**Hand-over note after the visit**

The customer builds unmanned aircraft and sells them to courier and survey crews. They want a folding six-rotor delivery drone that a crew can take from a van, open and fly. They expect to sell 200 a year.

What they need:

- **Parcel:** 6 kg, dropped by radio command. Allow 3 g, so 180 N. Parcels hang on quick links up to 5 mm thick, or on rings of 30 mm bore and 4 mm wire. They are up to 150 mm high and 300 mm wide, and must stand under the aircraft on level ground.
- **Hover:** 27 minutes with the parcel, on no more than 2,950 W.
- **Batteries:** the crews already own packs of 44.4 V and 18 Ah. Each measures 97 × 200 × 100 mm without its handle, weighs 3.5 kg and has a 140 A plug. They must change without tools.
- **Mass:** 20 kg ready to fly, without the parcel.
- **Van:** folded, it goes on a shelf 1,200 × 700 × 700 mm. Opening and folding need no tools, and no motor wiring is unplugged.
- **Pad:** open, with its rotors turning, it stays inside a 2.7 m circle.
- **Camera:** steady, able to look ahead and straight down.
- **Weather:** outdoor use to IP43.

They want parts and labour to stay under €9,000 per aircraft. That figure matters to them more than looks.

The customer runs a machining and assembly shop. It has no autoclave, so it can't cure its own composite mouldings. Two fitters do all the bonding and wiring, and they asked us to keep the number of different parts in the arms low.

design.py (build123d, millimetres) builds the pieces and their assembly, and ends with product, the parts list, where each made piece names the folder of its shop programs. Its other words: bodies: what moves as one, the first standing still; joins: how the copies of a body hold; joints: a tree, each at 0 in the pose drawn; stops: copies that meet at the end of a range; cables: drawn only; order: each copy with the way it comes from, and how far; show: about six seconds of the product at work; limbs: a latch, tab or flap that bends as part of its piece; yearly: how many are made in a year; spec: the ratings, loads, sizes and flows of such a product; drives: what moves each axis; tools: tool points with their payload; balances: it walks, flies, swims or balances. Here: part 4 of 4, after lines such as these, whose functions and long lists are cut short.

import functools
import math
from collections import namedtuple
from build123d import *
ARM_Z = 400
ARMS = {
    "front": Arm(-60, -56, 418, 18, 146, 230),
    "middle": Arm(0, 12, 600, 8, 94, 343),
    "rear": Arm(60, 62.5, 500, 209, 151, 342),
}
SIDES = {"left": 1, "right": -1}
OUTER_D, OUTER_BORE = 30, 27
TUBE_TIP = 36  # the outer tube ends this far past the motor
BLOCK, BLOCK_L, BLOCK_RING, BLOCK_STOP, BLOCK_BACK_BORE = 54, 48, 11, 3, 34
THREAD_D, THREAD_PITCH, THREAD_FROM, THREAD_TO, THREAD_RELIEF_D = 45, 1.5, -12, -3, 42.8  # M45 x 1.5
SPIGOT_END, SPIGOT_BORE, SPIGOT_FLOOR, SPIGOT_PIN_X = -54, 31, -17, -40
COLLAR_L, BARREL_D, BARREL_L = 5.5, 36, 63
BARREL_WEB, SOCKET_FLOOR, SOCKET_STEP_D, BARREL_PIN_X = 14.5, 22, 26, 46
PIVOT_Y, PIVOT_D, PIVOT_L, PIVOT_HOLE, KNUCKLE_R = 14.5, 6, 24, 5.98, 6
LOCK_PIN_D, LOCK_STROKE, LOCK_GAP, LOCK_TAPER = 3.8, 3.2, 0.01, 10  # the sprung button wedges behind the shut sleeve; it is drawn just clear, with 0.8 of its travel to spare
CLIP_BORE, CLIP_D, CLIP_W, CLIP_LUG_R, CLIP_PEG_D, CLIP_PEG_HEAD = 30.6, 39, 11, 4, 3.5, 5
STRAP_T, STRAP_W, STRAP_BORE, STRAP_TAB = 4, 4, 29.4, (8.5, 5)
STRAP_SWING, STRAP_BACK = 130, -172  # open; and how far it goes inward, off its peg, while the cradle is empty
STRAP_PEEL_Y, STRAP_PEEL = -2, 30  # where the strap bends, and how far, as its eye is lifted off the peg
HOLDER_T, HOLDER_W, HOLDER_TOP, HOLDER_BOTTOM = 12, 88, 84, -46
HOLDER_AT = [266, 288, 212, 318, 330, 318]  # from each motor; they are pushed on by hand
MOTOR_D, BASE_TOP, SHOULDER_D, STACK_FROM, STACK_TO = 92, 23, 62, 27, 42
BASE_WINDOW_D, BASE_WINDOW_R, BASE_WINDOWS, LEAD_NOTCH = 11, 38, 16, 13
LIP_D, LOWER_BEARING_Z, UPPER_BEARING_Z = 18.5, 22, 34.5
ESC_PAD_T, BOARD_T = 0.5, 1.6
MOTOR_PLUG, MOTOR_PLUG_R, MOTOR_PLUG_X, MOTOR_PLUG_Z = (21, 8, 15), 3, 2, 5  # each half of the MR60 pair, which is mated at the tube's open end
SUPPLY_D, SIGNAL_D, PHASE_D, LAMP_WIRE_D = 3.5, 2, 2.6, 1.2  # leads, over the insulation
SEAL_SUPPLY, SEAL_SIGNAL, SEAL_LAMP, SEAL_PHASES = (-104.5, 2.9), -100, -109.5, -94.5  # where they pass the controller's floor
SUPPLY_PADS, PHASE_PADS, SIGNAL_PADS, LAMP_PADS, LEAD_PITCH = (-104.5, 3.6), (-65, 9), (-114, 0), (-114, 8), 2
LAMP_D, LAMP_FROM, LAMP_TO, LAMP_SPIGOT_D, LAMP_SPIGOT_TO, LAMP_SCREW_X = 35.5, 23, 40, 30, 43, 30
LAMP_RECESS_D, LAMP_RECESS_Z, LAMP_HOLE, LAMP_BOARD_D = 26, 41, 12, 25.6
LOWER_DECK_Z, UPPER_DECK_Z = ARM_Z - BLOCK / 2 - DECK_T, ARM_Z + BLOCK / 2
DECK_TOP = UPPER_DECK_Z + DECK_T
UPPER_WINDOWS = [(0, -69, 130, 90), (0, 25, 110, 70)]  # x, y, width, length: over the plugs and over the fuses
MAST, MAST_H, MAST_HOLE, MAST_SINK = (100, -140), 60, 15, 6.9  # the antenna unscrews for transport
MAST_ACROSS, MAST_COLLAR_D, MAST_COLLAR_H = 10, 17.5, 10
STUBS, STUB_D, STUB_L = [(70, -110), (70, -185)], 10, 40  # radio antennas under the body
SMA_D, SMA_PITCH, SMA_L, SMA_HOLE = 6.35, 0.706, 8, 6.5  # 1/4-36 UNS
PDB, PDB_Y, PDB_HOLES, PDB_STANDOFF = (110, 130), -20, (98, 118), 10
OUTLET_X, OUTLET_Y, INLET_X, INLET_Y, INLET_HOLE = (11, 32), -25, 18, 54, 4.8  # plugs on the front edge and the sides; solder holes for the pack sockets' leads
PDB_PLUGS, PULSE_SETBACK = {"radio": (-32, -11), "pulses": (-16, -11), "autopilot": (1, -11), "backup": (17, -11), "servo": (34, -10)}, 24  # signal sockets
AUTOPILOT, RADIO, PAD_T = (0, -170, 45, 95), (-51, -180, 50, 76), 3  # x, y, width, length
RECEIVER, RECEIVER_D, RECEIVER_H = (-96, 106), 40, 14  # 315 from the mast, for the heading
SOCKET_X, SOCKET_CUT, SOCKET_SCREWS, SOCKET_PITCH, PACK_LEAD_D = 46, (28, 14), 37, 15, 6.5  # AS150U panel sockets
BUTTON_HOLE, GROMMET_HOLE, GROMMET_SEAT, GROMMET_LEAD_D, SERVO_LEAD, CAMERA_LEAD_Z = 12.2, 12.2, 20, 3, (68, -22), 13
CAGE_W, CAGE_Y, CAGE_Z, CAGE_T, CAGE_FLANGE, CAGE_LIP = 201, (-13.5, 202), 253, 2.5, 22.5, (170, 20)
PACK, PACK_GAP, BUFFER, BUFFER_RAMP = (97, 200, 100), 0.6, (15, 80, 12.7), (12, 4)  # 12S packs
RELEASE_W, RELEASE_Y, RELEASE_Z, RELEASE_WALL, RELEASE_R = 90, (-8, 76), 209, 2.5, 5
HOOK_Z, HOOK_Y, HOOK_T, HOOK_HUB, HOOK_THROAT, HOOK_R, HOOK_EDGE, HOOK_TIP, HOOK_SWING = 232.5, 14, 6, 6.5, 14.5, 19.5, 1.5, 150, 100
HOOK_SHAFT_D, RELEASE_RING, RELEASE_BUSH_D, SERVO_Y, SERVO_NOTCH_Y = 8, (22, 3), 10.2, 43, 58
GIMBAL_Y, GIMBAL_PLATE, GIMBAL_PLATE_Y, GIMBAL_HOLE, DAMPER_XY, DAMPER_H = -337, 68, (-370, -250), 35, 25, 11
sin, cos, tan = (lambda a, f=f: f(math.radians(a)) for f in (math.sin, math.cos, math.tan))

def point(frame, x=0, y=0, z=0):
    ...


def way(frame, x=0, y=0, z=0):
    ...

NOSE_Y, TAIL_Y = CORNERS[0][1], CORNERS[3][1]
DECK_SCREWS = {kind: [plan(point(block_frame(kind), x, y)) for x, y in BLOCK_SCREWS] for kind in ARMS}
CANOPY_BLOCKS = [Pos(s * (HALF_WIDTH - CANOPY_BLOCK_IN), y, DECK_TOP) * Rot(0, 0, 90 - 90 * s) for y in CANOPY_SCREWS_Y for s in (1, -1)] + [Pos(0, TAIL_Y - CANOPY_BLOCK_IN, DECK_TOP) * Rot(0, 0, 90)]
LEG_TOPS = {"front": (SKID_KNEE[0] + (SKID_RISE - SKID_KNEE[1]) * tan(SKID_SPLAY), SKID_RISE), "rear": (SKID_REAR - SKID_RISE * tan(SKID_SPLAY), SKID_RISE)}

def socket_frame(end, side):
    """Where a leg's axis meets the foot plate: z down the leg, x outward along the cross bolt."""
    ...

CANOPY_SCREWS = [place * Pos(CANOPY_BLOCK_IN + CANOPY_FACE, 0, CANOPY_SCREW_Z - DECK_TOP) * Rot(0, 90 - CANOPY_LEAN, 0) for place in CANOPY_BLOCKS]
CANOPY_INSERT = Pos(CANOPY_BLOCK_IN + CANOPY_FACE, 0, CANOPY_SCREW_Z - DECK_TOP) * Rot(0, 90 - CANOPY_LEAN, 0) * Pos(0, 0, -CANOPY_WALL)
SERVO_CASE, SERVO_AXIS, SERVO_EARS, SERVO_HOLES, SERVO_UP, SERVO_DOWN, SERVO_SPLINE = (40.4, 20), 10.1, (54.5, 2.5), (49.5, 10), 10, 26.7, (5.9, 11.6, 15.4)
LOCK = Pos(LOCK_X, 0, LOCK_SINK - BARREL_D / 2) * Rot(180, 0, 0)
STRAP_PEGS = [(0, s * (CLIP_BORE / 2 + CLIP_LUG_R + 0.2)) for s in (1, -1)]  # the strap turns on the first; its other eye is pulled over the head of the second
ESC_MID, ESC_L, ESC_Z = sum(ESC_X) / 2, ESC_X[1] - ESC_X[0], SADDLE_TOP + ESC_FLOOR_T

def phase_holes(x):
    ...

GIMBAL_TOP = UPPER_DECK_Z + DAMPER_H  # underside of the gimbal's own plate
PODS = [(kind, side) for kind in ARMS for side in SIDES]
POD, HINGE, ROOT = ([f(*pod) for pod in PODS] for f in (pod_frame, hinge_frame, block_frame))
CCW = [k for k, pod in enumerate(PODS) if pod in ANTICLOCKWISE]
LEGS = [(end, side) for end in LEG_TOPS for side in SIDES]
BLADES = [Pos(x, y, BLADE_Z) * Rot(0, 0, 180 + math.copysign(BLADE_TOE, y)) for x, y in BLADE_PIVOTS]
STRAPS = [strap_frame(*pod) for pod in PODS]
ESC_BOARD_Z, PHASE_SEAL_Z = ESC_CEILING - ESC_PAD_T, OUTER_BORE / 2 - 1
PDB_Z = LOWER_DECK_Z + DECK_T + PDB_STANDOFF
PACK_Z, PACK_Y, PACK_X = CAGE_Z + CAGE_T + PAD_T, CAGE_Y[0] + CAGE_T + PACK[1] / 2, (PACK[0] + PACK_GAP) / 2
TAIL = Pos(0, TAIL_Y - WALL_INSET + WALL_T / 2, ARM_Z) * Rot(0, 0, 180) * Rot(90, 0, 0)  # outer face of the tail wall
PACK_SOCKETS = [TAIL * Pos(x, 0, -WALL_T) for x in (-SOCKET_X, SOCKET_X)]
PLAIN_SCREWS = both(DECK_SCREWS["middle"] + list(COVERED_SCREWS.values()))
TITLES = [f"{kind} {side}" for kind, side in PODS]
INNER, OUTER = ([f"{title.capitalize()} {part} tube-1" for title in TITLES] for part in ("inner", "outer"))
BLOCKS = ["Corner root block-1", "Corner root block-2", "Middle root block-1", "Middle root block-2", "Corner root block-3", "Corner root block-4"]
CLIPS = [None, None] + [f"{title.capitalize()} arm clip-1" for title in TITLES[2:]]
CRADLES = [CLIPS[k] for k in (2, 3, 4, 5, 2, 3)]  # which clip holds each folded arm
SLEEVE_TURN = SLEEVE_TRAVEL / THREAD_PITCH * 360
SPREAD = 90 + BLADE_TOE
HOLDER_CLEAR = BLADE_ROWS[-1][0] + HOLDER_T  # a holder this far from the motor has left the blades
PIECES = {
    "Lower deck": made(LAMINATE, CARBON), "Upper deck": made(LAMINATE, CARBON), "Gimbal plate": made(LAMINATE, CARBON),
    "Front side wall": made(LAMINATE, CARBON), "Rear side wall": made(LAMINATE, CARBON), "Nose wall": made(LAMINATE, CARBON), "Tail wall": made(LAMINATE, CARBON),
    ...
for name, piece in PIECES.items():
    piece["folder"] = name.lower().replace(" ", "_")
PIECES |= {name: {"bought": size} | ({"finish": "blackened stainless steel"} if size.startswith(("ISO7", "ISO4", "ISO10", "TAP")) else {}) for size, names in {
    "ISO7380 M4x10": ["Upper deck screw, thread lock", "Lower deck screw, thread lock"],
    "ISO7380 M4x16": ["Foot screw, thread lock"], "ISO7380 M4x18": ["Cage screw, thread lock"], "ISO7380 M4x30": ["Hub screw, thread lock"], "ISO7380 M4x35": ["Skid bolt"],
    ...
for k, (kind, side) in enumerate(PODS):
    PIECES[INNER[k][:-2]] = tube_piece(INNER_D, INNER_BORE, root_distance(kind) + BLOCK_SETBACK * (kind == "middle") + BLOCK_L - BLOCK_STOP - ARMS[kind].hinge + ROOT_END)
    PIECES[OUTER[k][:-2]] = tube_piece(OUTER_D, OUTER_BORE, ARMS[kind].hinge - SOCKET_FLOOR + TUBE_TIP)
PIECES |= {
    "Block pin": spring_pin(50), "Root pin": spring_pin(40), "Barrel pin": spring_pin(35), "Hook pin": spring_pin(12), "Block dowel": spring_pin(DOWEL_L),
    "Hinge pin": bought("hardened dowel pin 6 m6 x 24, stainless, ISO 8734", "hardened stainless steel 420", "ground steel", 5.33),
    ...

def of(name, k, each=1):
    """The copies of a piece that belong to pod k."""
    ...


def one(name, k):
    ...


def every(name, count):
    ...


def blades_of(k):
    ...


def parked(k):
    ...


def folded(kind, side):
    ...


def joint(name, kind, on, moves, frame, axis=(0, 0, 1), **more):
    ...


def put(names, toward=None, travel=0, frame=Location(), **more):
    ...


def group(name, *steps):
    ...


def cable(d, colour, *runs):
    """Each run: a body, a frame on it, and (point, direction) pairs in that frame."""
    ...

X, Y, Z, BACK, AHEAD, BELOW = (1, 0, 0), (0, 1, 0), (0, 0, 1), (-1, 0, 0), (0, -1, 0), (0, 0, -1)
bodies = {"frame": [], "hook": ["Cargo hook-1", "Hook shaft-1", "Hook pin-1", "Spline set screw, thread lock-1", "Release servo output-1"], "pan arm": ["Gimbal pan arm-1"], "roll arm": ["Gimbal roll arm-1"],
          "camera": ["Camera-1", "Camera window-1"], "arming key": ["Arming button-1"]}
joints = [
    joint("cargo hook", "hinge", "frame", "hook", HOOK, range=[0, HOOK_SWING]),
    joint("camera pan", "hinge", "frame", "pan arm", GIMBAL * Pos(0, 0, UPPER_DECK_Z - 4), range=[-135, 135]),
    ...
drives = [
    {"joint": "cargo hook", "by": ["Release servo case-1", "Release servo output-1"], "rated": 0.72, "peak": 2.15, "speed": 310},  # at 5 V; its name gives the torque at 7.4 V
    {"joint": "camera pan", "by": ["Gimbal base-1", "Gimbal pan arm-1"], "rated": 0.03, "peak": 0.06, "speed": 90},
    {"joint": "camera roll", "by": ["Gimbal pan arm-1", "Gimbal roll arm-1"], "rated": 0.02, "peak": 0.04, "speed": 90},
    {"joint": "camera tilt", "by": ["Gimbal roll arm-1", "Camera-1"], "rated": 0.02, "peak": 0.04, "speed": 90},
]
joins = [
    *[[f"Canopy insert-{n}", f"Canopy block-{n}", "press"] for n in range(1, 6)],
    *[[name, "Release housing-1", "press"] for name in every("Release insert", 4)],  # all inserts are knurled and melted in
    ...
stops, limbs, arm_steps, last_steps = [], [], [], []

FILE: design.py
for k, (kind, side) in enumerate(PODS):
    title, pod, hinge, the = TITLES[k], POD[k], HINGE[k], functools.partial(one, k=k)
    outer_rings, inner_rings, washers = of("Motor bearing outer ring", k, 2), of("Motor bearing inner ring", k, 2), of("Blade washer", k, 4)
    motor_screws, esc_screws, lamp_screws = of("Motor clamp screw, thread lock", k, 4), of("Controller clamp screw, thread lock", k, 4), of("Lamp screw, thread lock", k, 2)
    floor_screws, board_screws = of("Controller floor screw, thread lock", k, 2), of("Controller board screw, thread lock", k, 2)
    hub_screws, bolts, orings, blades = of("Hub screw, thread lock", k, 4), of("Blade bolt, thread lock", k, 2), of("Blade O-ring", k, 2), blades_of(k)
    bushes, dowels, locators, side_screws = of("Hinge bush", k, 2), of("Block dowel", k, 2), of("Pod locating screw, thread lock", k, 2), of("Controller side screw, thread lock", k, 4)
    deck_screws = [one("Lower deck screw, thread lock", n) for n, (x, y) in enumerate(PLAIN_SCREWS) if (SIDES[side] * x, y) in DECK_SCREWS[kind]]
    bodies[f"{title} arm"] = [OUTER[k], *bushes, *locators, *outer_rings, *motor_screws, *esc_screws, *lamp_screws, *floor_screws, *side_screws, *board_screws, *map(the, (
        "Hinge barrel", "Barrel pin", "Lock button body", "Sleeve O-ring", "Motor saddle", "Motor clamp cap", "Motor base", "Base mesh", "Motor stator", "Motor plug", "Motor socket", "Plug collar", "Bearing spacer", "Wave washer",
        "Controller saddle", "Controller clamp cap", "Controller housing", "Controller floor", "Phase grommet", "Supply grommet", "Thermal pad", "Speed controller board", "Lamp body", "Lamp board", "Lamp lens"))]
    bodies[f"{title} rotor"] = [*inner_rings, *hub_screws, *bolts, *orings, *washers, *map(the, ("Motor bell", "Motor magnet ring", "Motor shaft", "Inner spacer", "Shaft circlip", "Propeller hub", "Hub plate"))]
    bodies |= {f"{title} sleeve": [the("Lock sleeve")], f"{title} button": [the("Lock button")], f"{title} holder": [the("Blade holder")], f"{title} strap": [the("Clip strap")],
               f"{title} blade 1": blades[:1], f"{title} blade 2": blades[1:]}
    joints += [
        joint(f"{title} fold", "hinge", "frame", f"{title} arm", hinge * Pos(0, PIVOT_Y, 0), range=[0, ARMS[kind].fold], holds_by=[the("Hinge barrel"), the("Hinge root")],
              after={f"{title} button": LOCK_STROKE, f"{title} lock": SLEEVE_TURN, f"{title} strap": STRAP_SWING} | (folded("rear", side) if kind == "middle" else {})),
        # The sleeve leaves the root's thread after eight turns and slides the rest of the way
        joint(f"{title} lock", "screw", f"{title} arm", f"{title} sleeve", hinge, X, pitch=THREAD_PITCH, range=[0, SLEEVE_TURN], comes_out=True,
              after={f"{title} button": LOCK_STROKE}, holds_by=[the("Lock button"), the("Lock sleeve")]),
        joint(f"{title} button", "slide", f"{title} arm", f"{title} button", hinge * LOCK, BELOW, range=[0, LOCK_STROKE]),
        joint(f"{title} rotor", "hinge", f"{title} arm", f"{title} rotor", pod * Pos(0, 0, UPPER_BEARING_Z), Z if k in CCW else BELOW, after=parked(k) | {f"{title} blade {n}": SPREAD for n in (1, 2)}),
        # The O-ring under the lower washer makes this friction; in flight the blade's own pull holds it straight.
        *[joint(f"{title} blade {n + 1}", "hinge", f"{title} rotor", f"{title} blade {n + 1}", pod * BLADES[n], (BELOW, Z)[n], range=[0, 2 * SPREAD], after=parked(k), holds_by=[washers[n], blades[n]]) for n in (0, 1)],
        joint(f"{title} holder", "turn-slide", f"{title} arm", f"{title} holder", pod * Pos(-HOLDER_AT[k], 0, 0), BACK, comes_out=True, holds_by=[the("Blade holder"), OUTER[k]],
              range={"slide": [0, max(HOLDER_CLEAR, ARMS[kind].hinge - BARREL_L - HOLDER_T / 2) - HOLDER_AT[k]], "turn": [0, 180]}, after={f"{title} holder.slide": HOLDER_CLEAR - HOLDER_AT[k]}),
        joint(f"{title} strap", "hinge", "frame", f"{title} strap", STRAPS[k] * Pos(*STRAP_PEGS[0], STRAP_T / 2), range=[STRAP_BACK, STRAP_SWING], after={f"{title} eye": STRAP_PEEL}, holds_by=[the("Clip strap"), CRADLES[k]]),
    ]
    peel = STRAPS[k] * Pos((STRAP_BORE + STRAP_W) / 2, STRAP_PEEL_Y, STRAP_T / 2)
    limbs.append({"name": f"{title} eye", "of": the("Clip strap"), "box": [[-CLIP_D, -CLIP_D, -1], [CLIP_D, STRAP_PEEL_Y, STRAP_T + 1]],
                  "at": list(peel.position), "axis": list(way(peel, -SIDES[side])), "range": [0, STRAP_PEEL]})
    stops += [{"joint": f"{title} fold", "at": 0, "between": [the("Hinge barrel"), the("Hinge root")]}, {"joint": f"{title} fold", "at": ARMS[kind].fold, "between": [OUTER[k], CRADLES[k]]},
              {"joint": f"{title} strap", "at": STRAP_SWING, "between": [the("Clip strap"), CRADLES[k]]}]
    drives.append({"joint": f"{title} rotor", "by": [the("Motor stator"), the("Motor magnet ring")], "rated": 2, "peak": 3.3, "speed": 24000})
    joins += [[INNER[k], BLOCKS[k], "glue"], [the("Block pin"), BLOCKS[k], "press"], [INNER[k], the("Hinge root"), "glue"], [the("Root pin"), the("Hinge root"), "press"], [the("Hinge pin"), the("Hinge root"), "press"],
              *[[name, BLOCKS[k], "press"] for name in dowels], [the("Motor plug"), the("Motor socket"), "press"],
              *[[name, the("Hinge barrel"), "press"] for name in (*bushes, the("Lock button body"))], [OUTER[k], the("Hinge barrel"), "glue"], [the("Barrel pin"), the("Hinge barrel"), "press"],
              [the("Motor stator"), the("Motor base"), "glue"], [the("Base mesh"), the("Motor base"), "glue"], [the("Motor magnet ring"), the("Motor bell"), "glue"], [the("Motor shaft"), the("Motor bell"), "press"], *[[name, the("Motor shaft"), "press"] for name in inner_rings],
              *[[the(a), the(b), "glue"] for a, b in (("Controller floor", "Controller housing"), ("Supply grommet", "Controller floor"))],  # silicone, which a knife parts
              [the("Phase grommet"), OUTER[k], "glue"], [the("Plug collar"), the("Motor socket"), "glue"],
              [the("Plug collar"), OUTER[k], "press"],  # squeezed in the bore, and pulled out by hand
              [the("Lamp board"), the("Lamp body"), "glue"], [the("Lamp lens"), the("Lamp body"), "glue"], *([[CLIPS[k], INNER[k], "glue"]] if CLIPS[k] else [])]
    arm_steps += [
        group(f"{title} barrel", put(the("Hinge barrel")), put(bushes[0], Z, 22, hinge), put(bushes[1], BELOW, 22, hinge)),
        group(f"{title} button", put([the("Lock button body"), the("Lock button")])),
        group(f"{title} bell", put(the("Motor bell")), put(the("Motor shaft"), Z, 35, pod), put(the("Motor magnet ring"), BELOW, 30, pod)),
        # A drift from below backs the upper inner ring as the shaft goes in, and then presses the lower one on.
        group(f"{title} motor", put(the("Motor base")), put(the("Base mesh"), Z, 20, pod), put(the("Motor stator"), Z, 20, pod), put([outer_rings[0], inner_rings[0]], BELOW, 25, pod), put(f"@{title} bell", Z, 30, pod),
              put([the("Bearing spacer"), the("Inner spacer")], BELOW, 20, pod), put([outer_rings[1], inner_rings[1]], BELOW, 12, pod), put(the("Shaft circlip"), BELOW, 8, pod), put(the("Wave washer"), BELOW, 8, pod)),
        # All the controller's leads are soldered in before it is shut, and end outside it in plugs.
        group(f"{title} controller", put(the("Controller housing")), put(the("Thermal pad"), BELOW, 15, pod), put(the("Speed controller board"), BELOW, 15, pod), put(board_screws, BELOW, 20, pod),
              put(the("Controller floor"), BELOW, 10, pod), put(floor_screws, BELOW, 10, pod), put(the("Supply grommet"), BELOW, 5, pod), put(side_screws[:2], Y, 8, pod), put(side_screws[2:], AHEAD, 8, pod)),
        group(f"{title} motor plug", put(the("Motor plug")), put(the("Motor socket"), X, 10, pod), put(the("Plug collar"), X, 16, pod)),
        group(f"{title} lamp", put(the("Lamp body")), put(the("Lamp board"), X, 8, pod), put(the("Lamp lens"), X, 10, pod)),
        group(f"{title} arm", put(the("Hinge root")), put(f"@{title} barrel", X, 12, hinge), put(the("Hinge pin"), Z, 36, hinge),
              put(INNER[k], BACK, 40, hinge), put(the("Root pin"), Z, 45, hinge), *([put(CLIPS[k], BACK, 190, hinge)] if CLIPS[k] else []),
              put(BLOCKS[k], BACK, 62, hinge), put(the("Block pin"), Z, 55, pod), put(dowels, BELOW, 10), put(OUTER[k], X, 45, hinge), put(the("Barrel pin"), Z, 40, hinge), put(f"@{title} button", BELOW, 15, hinge),
              put(the("Lock sleeve"), X, ARMS[kind].hinge + 55, hinge, aside={the("Lock button"): list(way(hinge, z=LOCK_STROKE))}), put(the("Sleeve O-ring"), X, ARMS[kind].hinge, hinge),
              put([the("Motor saddle"), the("Controller saddle")], Z, 20, pod), put([the("Motor clamp cap"), the("Controller clamp cap")], BELOW, 20, pod), put(locators, BELOW, 10, pod),
              put(the("Phase grommet"), Z, 8, pod), put(f"@{title} motor", Z, 15, pod), put(motor_screws, BELOW, 45, pod), put(f"@{title} controller", Z, 35, pod), put(esc_screws, BELOW, 45, pod),
              put(f"@{title} motor plug", X, 52, pod), put(f"@{title} lamp", X, 20, pod), put(lamp_screws[0], Y, 8, pod), put(lamp_screws[1], AHEAD, 8, pod)),
        put(f"@{title} arm", Z, 30), put(deck_screws, BELOW, 15),
    ]
    last_steps += [
        # The blades are paired by weight and each propeller is balanced before it goes on; the trim isn't drawn
        group(f"{title} propeller", put(the("Propeller hub")), put(orings, Z, 15), put(washers[:2], Z, 15), put(blades, Z, 20), put(washers[2:], Z, 8), put(the("Hub plate"), Z, 10), put(bolts, Z, 30)),
        put(f"@{title} propeller", Z, 10), put(hub_screws, Z, 35), put(the("Clip strap"), (0, 0, SIDES[side]), 8, STRAPS[k]),
        put(the("Blade holder"), in_place="opened"),  # its foam jaws spread over the tube, then it slides on to the blades
    ]

skid_steps = []
for n, side in enumerate(SIDES):
    sockets = {"front": ("Skid socket A-1", "Skid socket B-2")[n], "rear": ("Skid socket B-1", "Skid socket A-2")[n]}
    skid_steps += [group(f"{end} {side} foot", put(one(f"{end.capitalize()} foot plate", n)), put(sockets[end], BELOW, 10)) for end in LEG_TOPS]
    fitting = [step for end in LEG_TOPS for leg, frame in [(LEGS.index((end, side)), socket_frame(end, side))]
               for step in (put(f"@{end} {side} foot", BELOW, 45, frame), put(one("Skid bolt", leg), X, 40, frame), put(one("Skid nut", leg), BACK, 12, frame))]
    skid_steps += [group(f"{side} skid", put(one("Skid", n)), *fitting), put(f"@{side} skid", BELOW, 8)]

order = [
    put("Lower deck-1"), put("Grommet-2", Z, 8), put(every("Board standoff", 4), Z, 10), put(every("Standoff screw, thread lock", 4), BELOW, 10),
    group("board", put("Distribution board-1"), put(every("Arm fuse", 6), Z, 10)), put("@board", Z, 10), put(every("Distribution board screw, thread lock", 4), Z, 10),
    put(every("Radio antenna", 2), BELOW, 12), put(every("Radio antenna nut, thread lock", 2), Z, 10),
    *arm_steps, *skid_steps, put(every("Foot screw, thread lock", 10), BELOW, 20),
    group("servo", put(["Release servo case-1", "Release servo output-1"])),
    group("release", put("Release housing-1"), put(every("Release insert", 4), Z, 8), put("Hook bush-1", path=[[0, 6, 0], [0, 0, 30]]), put("Hook bush-2", path=[[0, -6, 0], [0, 0, 30]]),
          put("Cargo hook-1", Z, 42), put("Hook shaft-1", path=[[0, 38, 0], [0, 0, 30]]), put("Hook pin-1", Z, 30),
          put("@servo", path=[[0, 3.6, 0], [0, 0, 35]]), put(every("Servo screw", 4), Y, 45), put("Spline set screw, thread lock-1", Z, 20)),
    group("cage", put("Battery cage-1"), put("@release", BELOW, 10), put(every("Release screw, thread lock", 4), Z, 12), put(every("Pack pad", 4), Z, 10)),
    put(every("Pack buffer", 2), BELOW, 10), put("@cage", BELOW, 15), put(every("Cage nut", 4), Z, 10), put(every("Cage screw, thread lock", 6), BELOW, 20),
    group("button", put(["Arming button body-1", "Arming button-1"])),
    group("tail", put("Tail wall-1"), put(every("Pack socket", 2), AHEAD, 10), put(every("Socket screw, thread lock", 4), Y, 10), put("@button", Y, 28), put("Arming button nut-1", AHEAD, 25)),
    group("nose", put("Nose wall-1"), put("Grommet-1", AHEAD, 8)), put("@tail", Z, 60), put("@nose", Z, 60), put(every("Front side wall", 2) + every("Rear side wall", 2), Z, 60),
    *[group(f"canopy block {n + 1}", put(one("Canopy block", n)), put(one("Canopy insert", n), Z, 8, CANOPY_BLOCKS[n] * CANOPY_INSERT)) for n in range(5)],
    group("upper deck", put("Upper deck-1"), *[put(f"@canopy block {n + 1}", Z, 10) for n in range(5)], put(every("Canopy block screw", 5), BELOW, 15),
          put("Gimbal plate-1", BELOW, 10), put(every("Gimbal plate screw", 4), Z, 15), put(every("Gimbal plate nut", 4), BELOW, 10),
          put("Antenna mast-1", Z, 10), put("Mast screw, thread lock-1", BELOW, 15)),
    put("@upper deck", Z, 15), put(every("Upper deck screw, thread lock", 24), Z, 15),
    put("Canopy gasket-1", in_place="wound"), put(every("Avionics pad", 2), Z, 10), put(["Autopilot-1", "Radio link-1", "Satellite receiver-1"], Z, 10),
    put(every("Gimbal damper", 4), Z, 10), put(["Gimbal base-1", "Gimbal pan arm-1", "Gimbal roll arm-1", "Camera-1", "Camera window-1"], path=[[0, 0, 4.5], [0, -80, 0]]),
    put("Canopy-1", Z, 70), *[put(one(name, n), Z, 10, place) for n, place in enumerate(CANOPY_SCREWS) for name in ("Canopy washer", "Canopy screw")], put("Mast collar-1", Z, 14), put("Satellite antenna-1", Z, 12),
    put(every("Battery pack", 2), Y, 215), put("Cage bar-1", Y, 15), put("Thumb screw-1", X, 14), put("Thumb screw-2", BACK, 14), put(every("Pack plug", 2), Y, 12),
    *last_steps,
]

# Rails
#   44.4 V  two 12S packs in parallel, 66 A in hover and 210 A at peak; AS150U anti-spark plugs, which are the main switch, and 8 AWG leads to the distribution board
#   44.4 V  six outlets (XT60, 14 AWG), 11 A in hover and 35 A at peak, each through its own 40 A fuse to one speed controller
#   12 V    converter with its own fuse on the distribution board, 3 A: radio link and gimbal camera
#   5 V     converter with its own fuse, 3 A: autopilot, and through it the two satellite receivers
#   5 V     converter with its own fuse, 3 A and 5 A at peak: release servo, and the autopilot's second supply input
#           the JST GH leads can't be swapped: 4 ways for the radio, 5 for the second supply, 6 for the first, 8 for the pulses
#   12 V    converter on each speed controller, 0.3 A: its gate drivers and, behind a fuse, the tip lamp
# Loads and inputs
#   rotor motors   three 16 AWG phase leads and an MR60 plug from the speed controller in the pod; no brake and no encoder, the controller reads the back EMF
#   throttles      PWM from the autopilot, through the distribution board, by one twisted pair in each arm; a controller stops when its pulses stop
#   release servo  5 V, 2.5 A at stall, and PWM from a Micro-Fit socket on the distribution board
#   gimbal         its own drivers and encoders; 12 V, commands and video by one lead from the radio link
#   radio link     two coaxial leads to the antennas under the body
#   navigation     two receivers on CAN, whose places give the heading; the compass is in the one on the mast, clear of the motor currents
#   arming button  to the autopilot's safety input, which holds all throttles off; the remote's motor cut does the same in flight
# The three leads of an arm lie in one braided sleeve, which isn't drawn
WORLD, PLUG_Z, LANE = Location(), PDB_Z + BOARD_T + 4, 3
OUTLET_REACH = 13  # how far the contacts reach into their sockets
PDB_FRONT, BOARD_FACE = PDB_Y - PDB[1] / 2, ESC_BOARD_Z - BOARD_T
SLACK = {"front": [(8, -133, 0, -1), (8, -232, 0, -1), (24, -250, 1, 0), (44, -222, 0.3, 1), (60, -203, 1, 0)],  # bows in the body, which pay out as an arm folds: place and direction
         "middle": [(22, -133, 0, -1), (22, -168, 0, -1), (37, -184, 1, 0), (57, -167, 1, 0.8)],
         "rear": [(96, -45, 1, 0), (114, -26, 0, 1), (96, -7, -1, 0), (84, -7, -1, 0), (64, 16, 0, 1)]}
# Spare lengths in each outer tube, which pay out as the motor's plug and the lamp's are drawn out of its tip to be mated.
COIL_X, COIL_R, COIL_PITCH = -88, 9.5, 12  # the controller's phase leads
MOTOR_BIGHT_X, MOTOR_BIGHT_Z, MOTOR_BIGHT_R = -54, 2, 9  # the motor's leads
LAY, LAY_STEP = 1.5, 3  # each three lie in a triangle: half its base, and its height
LAMP_BIGHT_X, LAMP_BIGHT_Y, LAMP_BIGHT_Z, LAMP_BIGHT_R, LAMP_LANE_Y, LAMP_LANE_Z = -126, 6.4, 3, 4, 5.4, -11.6  # the lamp's leads, which then pass under the coil


def coil(x, r):
    """One turn round the bore."""
    return [((x + COIL_PITCH * a / 360, r * sin(a), -r * cos(a)), (COIL_PITCH / (2 * math.pi * r), cos(a), sin(a))) for a in range(-90, 271, 90)]


def bight(centre, r, side):
    """Half a turn round its inboard end, from the given side of its centre."""
    centre, side, inboard = Vector(centre), Vector(side), Vector(BACK)
    return [(centre + (side * cos(a) + inboard * sin(a)) * r, inboard * cos(a) - side * sin(a)) for a in (0, 90, 180)]


cables = []
for k, (kind, side) in enumerate(PODS):
    s, arm, pod, hinge = SIDES[side], f"{TITLES[k]} arm", POD[k], HINGE[k]
    mouth = point(hinge.inverse() * ROOT[k], -BLOCK_L).X
    for d, colour, n in ((SUPPLY_D, "red", 1), (SIGNAL_D, "grey", 0), (SUPPLY_D, "black", -1)):
        across, lift = 3.1 * n, PLUG_Z + 9 * (n == 0)
        bow = lambda z: [((s * px, py, z), (s * wx, wy, 0)) for px, py, wx, wy in SLACK[kind]]
        if kind == "rear":
            y = PDB_Y + OUTLET_Y
            socket = (s * (PDB[0] / 2 - PULSE_SETBACK), y, PLUG_Z)
            start = [((s * (PDB[0] / 2 - OUTLET_REACH * abs(n)), y + 3.6 * n * s, lift), (s, 0, 0)), *bow(ARM_Z - s * across)]
        else:
            x = s * OUTLET_X[kind == "middle"]
            socket = (x, PDB_FRONT + PULSE_SETBACK, PLUG_Z)
            start = [((x + 3.6 * n, PDB_FRONT + OUTLET_REACH * abs(n), lift), AHEAD), *bow(ARM_Z + across)]
        start = [(socket, Z)] * (n == 0) + start
        through = (SEAL_SUPPLY[0], SEAL_SUPPLY[1] * n) if n else (SEAL_SIGNAL, 0)
        end = [((*through, 12), Z), ((*through, ESC_Z), Z), ((SUPPLY_PADS[0], SUPPLY_PADS[1] * n, BOARD_FACE), Z) if n else ((*SIGNAL_PADS, BOARD_FACE - SIGNAL_D / 2), BACK)]
        cables.append(cable(d, colour, ("frame", WORLD, *start), ("frame", hinge, *[((x, LANE + 3 * (x < SPIGOT_FLOOR), across), X) for x in (mouth - 6, mouth + BLOCK_L, SPIGOT_PIN_X, SPIGOT_FLOOR, -2)]),
                            (arm, hinge, *[((x, LANE + 3 * (x > BARREL_WEB), across), X) for x in (2, BARREL_WEB, BARREL_PIN_X)]), (arm, pod, ((SUPPLY_PADS[0] - 18, SUPPLY_PADS[1] * n, -6), X), *end)))
    for n, inner, outer in zip((-1, 0, 1), phase_holes(SEAL_PHASES), phase_holes(-BASE_WINDOW_R)):
        pole, low, (near, far) = 6 * n, PHASE_D + 1 - OUTER_BORE / 2, (MOTOR_PLUG_X + s * MOTOR_PLUG[2] for s in (-1, 1))
        step = LAY_STEP * (n == 0)
        cables += [cable(PHASE_D, "black", (arm, pod, ((PHASE_PADS[0], PHASE_PADS[1] * n, BOARD_FACE - PHASE_D / 2), (-1, 0, -0.5)), ((SEAL_PHASES + 12, 3 * n, BOARD_FACE - 3.5), BACK),
                                            *[((*inner, z), BELOW) for z in (ESC_Z, OUTER_D / 2)], *coil(COIL_X + step, COIL_R - LAY * n), *[((x, 3 * n, low), X) for x in (MOTOR_BIGHT_X, far)],
                                            ((far + 9, 4.5 * n, (low + MOTOR_PLUG_Z) / 2), Z), ((far, pole, MOTOR_PLUG_Z), BACK))),
                   cable(PHASE_D, "black", (arm, pod, ((near, -pole, MOTOR_PLUG_Z), BACK), *bight((MOTOR_BIGHT_X, 0, MOTOR_BIGHT_Z - step), MOTOR_BIGHT_R + LAY * n, AHEAD),
                                            ((*outer, PHASE_SEAL_Z), Z), ((*outer, STACK_FROM - 2), Z)))]
    for colour, n in (("red", 1), ("black", -1)):
        cables.append(cable(LAMP_WIRE_D, colour, (arm, pod, ((LAMP_PADS[0], LAMP_PADS[1] + LEAD_PITCH / 2 * n, BOARD_FACE), BELOW), *[((SEAL_LAMP, 0.65 * n, z), BELOW) for z in (ESC_Z + 1, 12)],
                                                  *bight((LAMP_BIGHT_X, LAMP_BIGHT_Y * n, LAMP_BIGHT_Z), LAMP_BIGHT_R, Z),
                                                  *[((x, LAMP_LANE_Y * n, LAMP_LANE_Z), X) for x in (SEAL_PHASES, LAMP_FROM - 6)], ((LAMP_SCREW_X - 3, 7.5 * n, -4), (1, 0, 1)),
                                                  *[((x, LEAD_PITCH / 2 * n, 0), X) for x in (TUBE_TIP, LAMP_RECESS_Z - 2)])))
PLUG_BACK, SOCKET_BACK = point(PACK_SOCKETS[0], z=17).Y, point(PACK_SOCKETS[0], z=-14).Y
CROSSING_Y, CROSSING_RUN, CROSSING_Z = 90, 45, {"red": 7.5, "black": -1.5}  # the right socket's leads cross, one over the other
# Minus is on the key's side of both sockets, so either pack fits either. The board has both its plus holes inboard.
for s in (1, -1):
    for colour, n in (("red", -1), ("black", 1)):
        x, hole = s * SOCKET_X + SOCKET_PITCH / 2 * n, s * (INLET_X + SOCKET_PITCH / 2 * n)
        crossing = [((s * (SOCKET_X + INLET_X) / 2, CROSSING_Y, ARM_Z + CROSSING_Z[colour]), (hole - x, -CROSSING_RUN, 0))] * (s < 0)
        cables += [cable(PACK_LEAD_D, colour, ("frame", WORLD, ((x, PLUG_BACK + 22, PACK_Z + PACK[2]), Z), ((x, PLUG_BACK + 22, ARM_Z - 22), Z), ((x, PLUG_BACK, ARM_Z), AHEAD))),
                   cable(PACK_LEAD_D, colour, ("frame", WORLD, ((x, SOCKET_BACK, ARM_Z), AHEAD), *crossing, ((hole, PDB_Y + INLET_Y + 22, ARM_Z + 7), AHEAD), ((hole, PDB_Y + INLET_Y, PDB_Z + BOARD_T), BELOW)))]
PILOT_Y, PILOT_TOP, UNIT_Z, RADIO_BACK = AUTOPILOT[1], DECK_TOP + PAD_T + 17, DECK_TOP + PAD_T + 8, RADIO[1] + RADIO[3] / 2
RISER_Y, LOFT_Z = UPPER_WINDOWS[0][1] - UPPER_WINDOWS[0][3] / 2 + 14, UPPER_DECK_Z - 10  # where leads rise through the front window, and run under the deck
to_pilot = lambda x, y: [((x, PILOT_Y + y + 12, PILOT_TOP + 14), AHEAD), ((x, PILOT_Y + y, PILOT_TOP - 5), BELOW)]
over_deck = lambda x, y: [((x, RISER_Y, DECK_TOP), Z), *to_pilot(x, y)]
off_board = lambda name: ((PDB_PLUGS[name][0], PDB_Y + PDB_PLUGS[name][1], PLUG_Z), Z)
forward = lambda x: ((x, RISER_Y + 30, LOFT_Z), AHEAD)
off_radio = lambda x: [((x, RADIO_BACK, UNIT_Z), Y), ((x, RISER_Y - 14, UNIT_Z), Y), ((x, RISER_Y, UPPER_DECK_Z), BELOW)]
cables += [cable(d, colour, ("frame", WORLD, *marks)) for d, colour, marks in [
    (3, "grey", [off_board("autopilot"), forward(8), *over_deck(8, 39)]),  # 5 V, pack voltage and current
    (3, "grey", [off_board("backup"), forward(14), *over_deck(14, 28)]),  # second 5 V
    (3, "grey", [off_board("pulses"), forward(-8), *over_deck(-8, 28)]),  # six throttles and the servo's pulses
    *[(1.2, colour, [((x, point(TAIL, z=-23).Y, ARM_Z), AHEAD), ((x, PDB_Y + INLET_Y, LOFT_Z), AHEAD), forward(x - 14), *over_deck(x - 14, 39)]) for x, colour in ((2.5, "red"), (-2.5, "black"))],  # arming button
    (3, "black", [off_board("radio"), forward(-32), ((-32, RISER_Y - 14, UNIT_Z), AHEAD), ((-32, RADIO_BACK, UNIT_Z), AHEAD)]),  # 12 V
    (2.5, "grey", [((-11, PILOT_Y - 39, PILOT_TOP - 5), Z), ((-17, PILOT_Y - 48, PILOT_TOP + 8), (-0.5, -1, 0)), ((-32, PILOT_Y - 62, UNIT_Z + 4), (-1, 0, -0.5)),
                   ((RADIO[0] + 6, RADIO[1] - RADIO[3] / 2, UNIT_Z), Y)]),  # serial line
    *[(d, colour, [((3 * n - 11, PILOT_Y - 28, PILOT_TOP - 5), Z), ((3 * n - 34, PILOT_Y - 20, PILOT_TOP + 12), (-1, 1, 0)), ((RECEIVER[0] + 16 + 3 * n, RISER_Y + 30, UNIT_Z), Y),
                   ((RECEIVER[0] + 3 * n, RECEIVER[1] - RECEIVER_D / 2, DECK_TOP + 5), Y)]) for d, colour, n in ((2.5, "grey", 0), (1.2, "red", 1), (1.2, "black", -1))],  # CAN and 5 V
    (3, "black", [((11, PILOT_Y - 39, PILOT_TOP - 5), Z), ((24, PILOT_Y - 39, PILOT_TOP + 10), X), ((MAST[0], MAST[1] - MAST_ACROSS / 2, DECK_TOP + 14), Y)]),  # CAN and 5 V up the mast
    *[(1.8, "black", [*off_radio(-40 - 5 * n), ((-20, RISER_Y - 6 - 3 * n, LOFT_Z - 6), X), ((40, RISER_Y - 10 - 12 * n, LOFT_Z - 6), (1, -n, 0)), ((*stub, ARM_Z - 5), BELOW), ((*stub, LOWER_DECK_Z + SMA_L), BELOW)])
      for n, stub in enumerate(STUBS)],  # antennas
    (GROMMET_LEAD_D, "black", [*off_radio(-54), ((-50, RISER_Y - 16, LOFT_Z - 2), AHEAD), ((0, -215, ARM_Z + CAMERA_LEAD_Z), AHEAD), ((0, NOSE_Y, ARM_Z + CAMERA_LEAD_Z), AHEAD),
                               ((14, NOSE_Y - 9, ARM_Z + 15), X), ((38, NOSE_Y - 14, UPPER_DECK_Z), Z), ((22, GIMBAL_Y + 42, GIMBAL_TOP + 10), (-1, -1, 0)), ((0, GIMBAL_Y + 19, GIMBAL_TOP + 10), AHEAD)]),  # gimbal
    (GROMMET_LEAD_D, "black", [off_board("servo"), ((50, -26, ARM_Z + 8), (1, 0.3, 0)), ((*SERVO_LEAD, PDB_Z), BELOW), ((*SERVO_LEAD, CAGE_Z + 8), BELOW), ((SERVO_LEAD[0], CAGE_Y[0] + 4, CAGE_Z - 2.5), Y),
                               ((SERVO_LEAD[0], SERVO_NOTCH_Y - 15, CAGE_Z - 2.5), Y), ((RELEASE_W / 2 - 4, SERVO_NOTCH_Y, CAGE_Z - 2.5), BACK), ((SERVO_AXIS, SERVO_NOTCH_Y + 5, HOOK_Z), BACK)]),  # release servo
]]

each = lambda name, value: {f"{title} {name}": value for title in TITLES}
spread = lambda angle: each("blade 1", angle) | each("blade 2", angle)
holders = lambda move, share: {name: share * value for k in range(len(PODS)) for name, value in parked(k).items() if name.endswith(move)}
product = {
    "name": "Folding hexacopter delivery drone",
    "yearly": 200,
    "pieces": PIECES, "bodies": bodies, "joins": joins, "joints": joints, "stops": stops, "limbs": limbs, "drives": drives, "cables": cables, "order": order,
    "balances": True,
    "tools": [{"on": "Cargo hook-1", "at": [0, HOOK_Y, HOOK_Z - HOOK_THROAT], "payload_kg": 6}],
    "show": [
        {"move": holders("slide", 1), "seconds": 0.3},
        {"move": holders("turn", 1), "seconds": 0.3},
        {"move": spread(SPREAD), "seconds": 0.6},
        {"light": True, "seconds": 0.1},
        {"move": each("rotor", 720) | {"camera pan": 60, "camera tilt": 70, "camera roll": 15}, "seconds": 1.1, "steady": True},
        {"move": each("rotor", 1440) | {"cargo hook": HOOK_SWING, "camera pan": 0, "camera tilt": 0, "camera roll": 0}, "seconds": 1.1, "steady": True},
        {"move": spread(0) | {"cargo hook": 0}, "seconds": 0.5},
        {"move": holders("turn", 0), "seconds": 0.2},
        {"move": holders("slide", 0), "seconds": 0.2},
        {"move": each("button", LOCK_STROKE), "seconds": 0.1},
        {"move": each("lock", SLEEVE_TURN) | each("eye", STRAP_PEEL), "seconds": 0.3},
        {"move": each("strap", STRAP_SWING), "seconds": 0.2},
        *[{"move": {f"{kind} {side} fold": ARMS[kind].fold for side in SIDES}, "seconds": 0.6} for kind in ("rear", "middle", "front")],
        {"move": each("strap", 0), "seconds": 0.2},
        {"move": each("eye", 0) | each("button", 0), "seconds": 0.1},
    ],
    "spec": {"grams": 20000, "volts": 44.4, "watts": 2950, "run_hours": 0.45, "ip": 43, "use": "aircraft, outdoor", "rpm": 2830,  # in hover with 6 kg
             "loads": [{"on": "Cargo hook-1", "newtons": 180, "way": [0, 0, -1], "at": [0, HOOK_Y, HOOK_Z - HOOK_THROAT]}]},  # the payload at 3 g
}
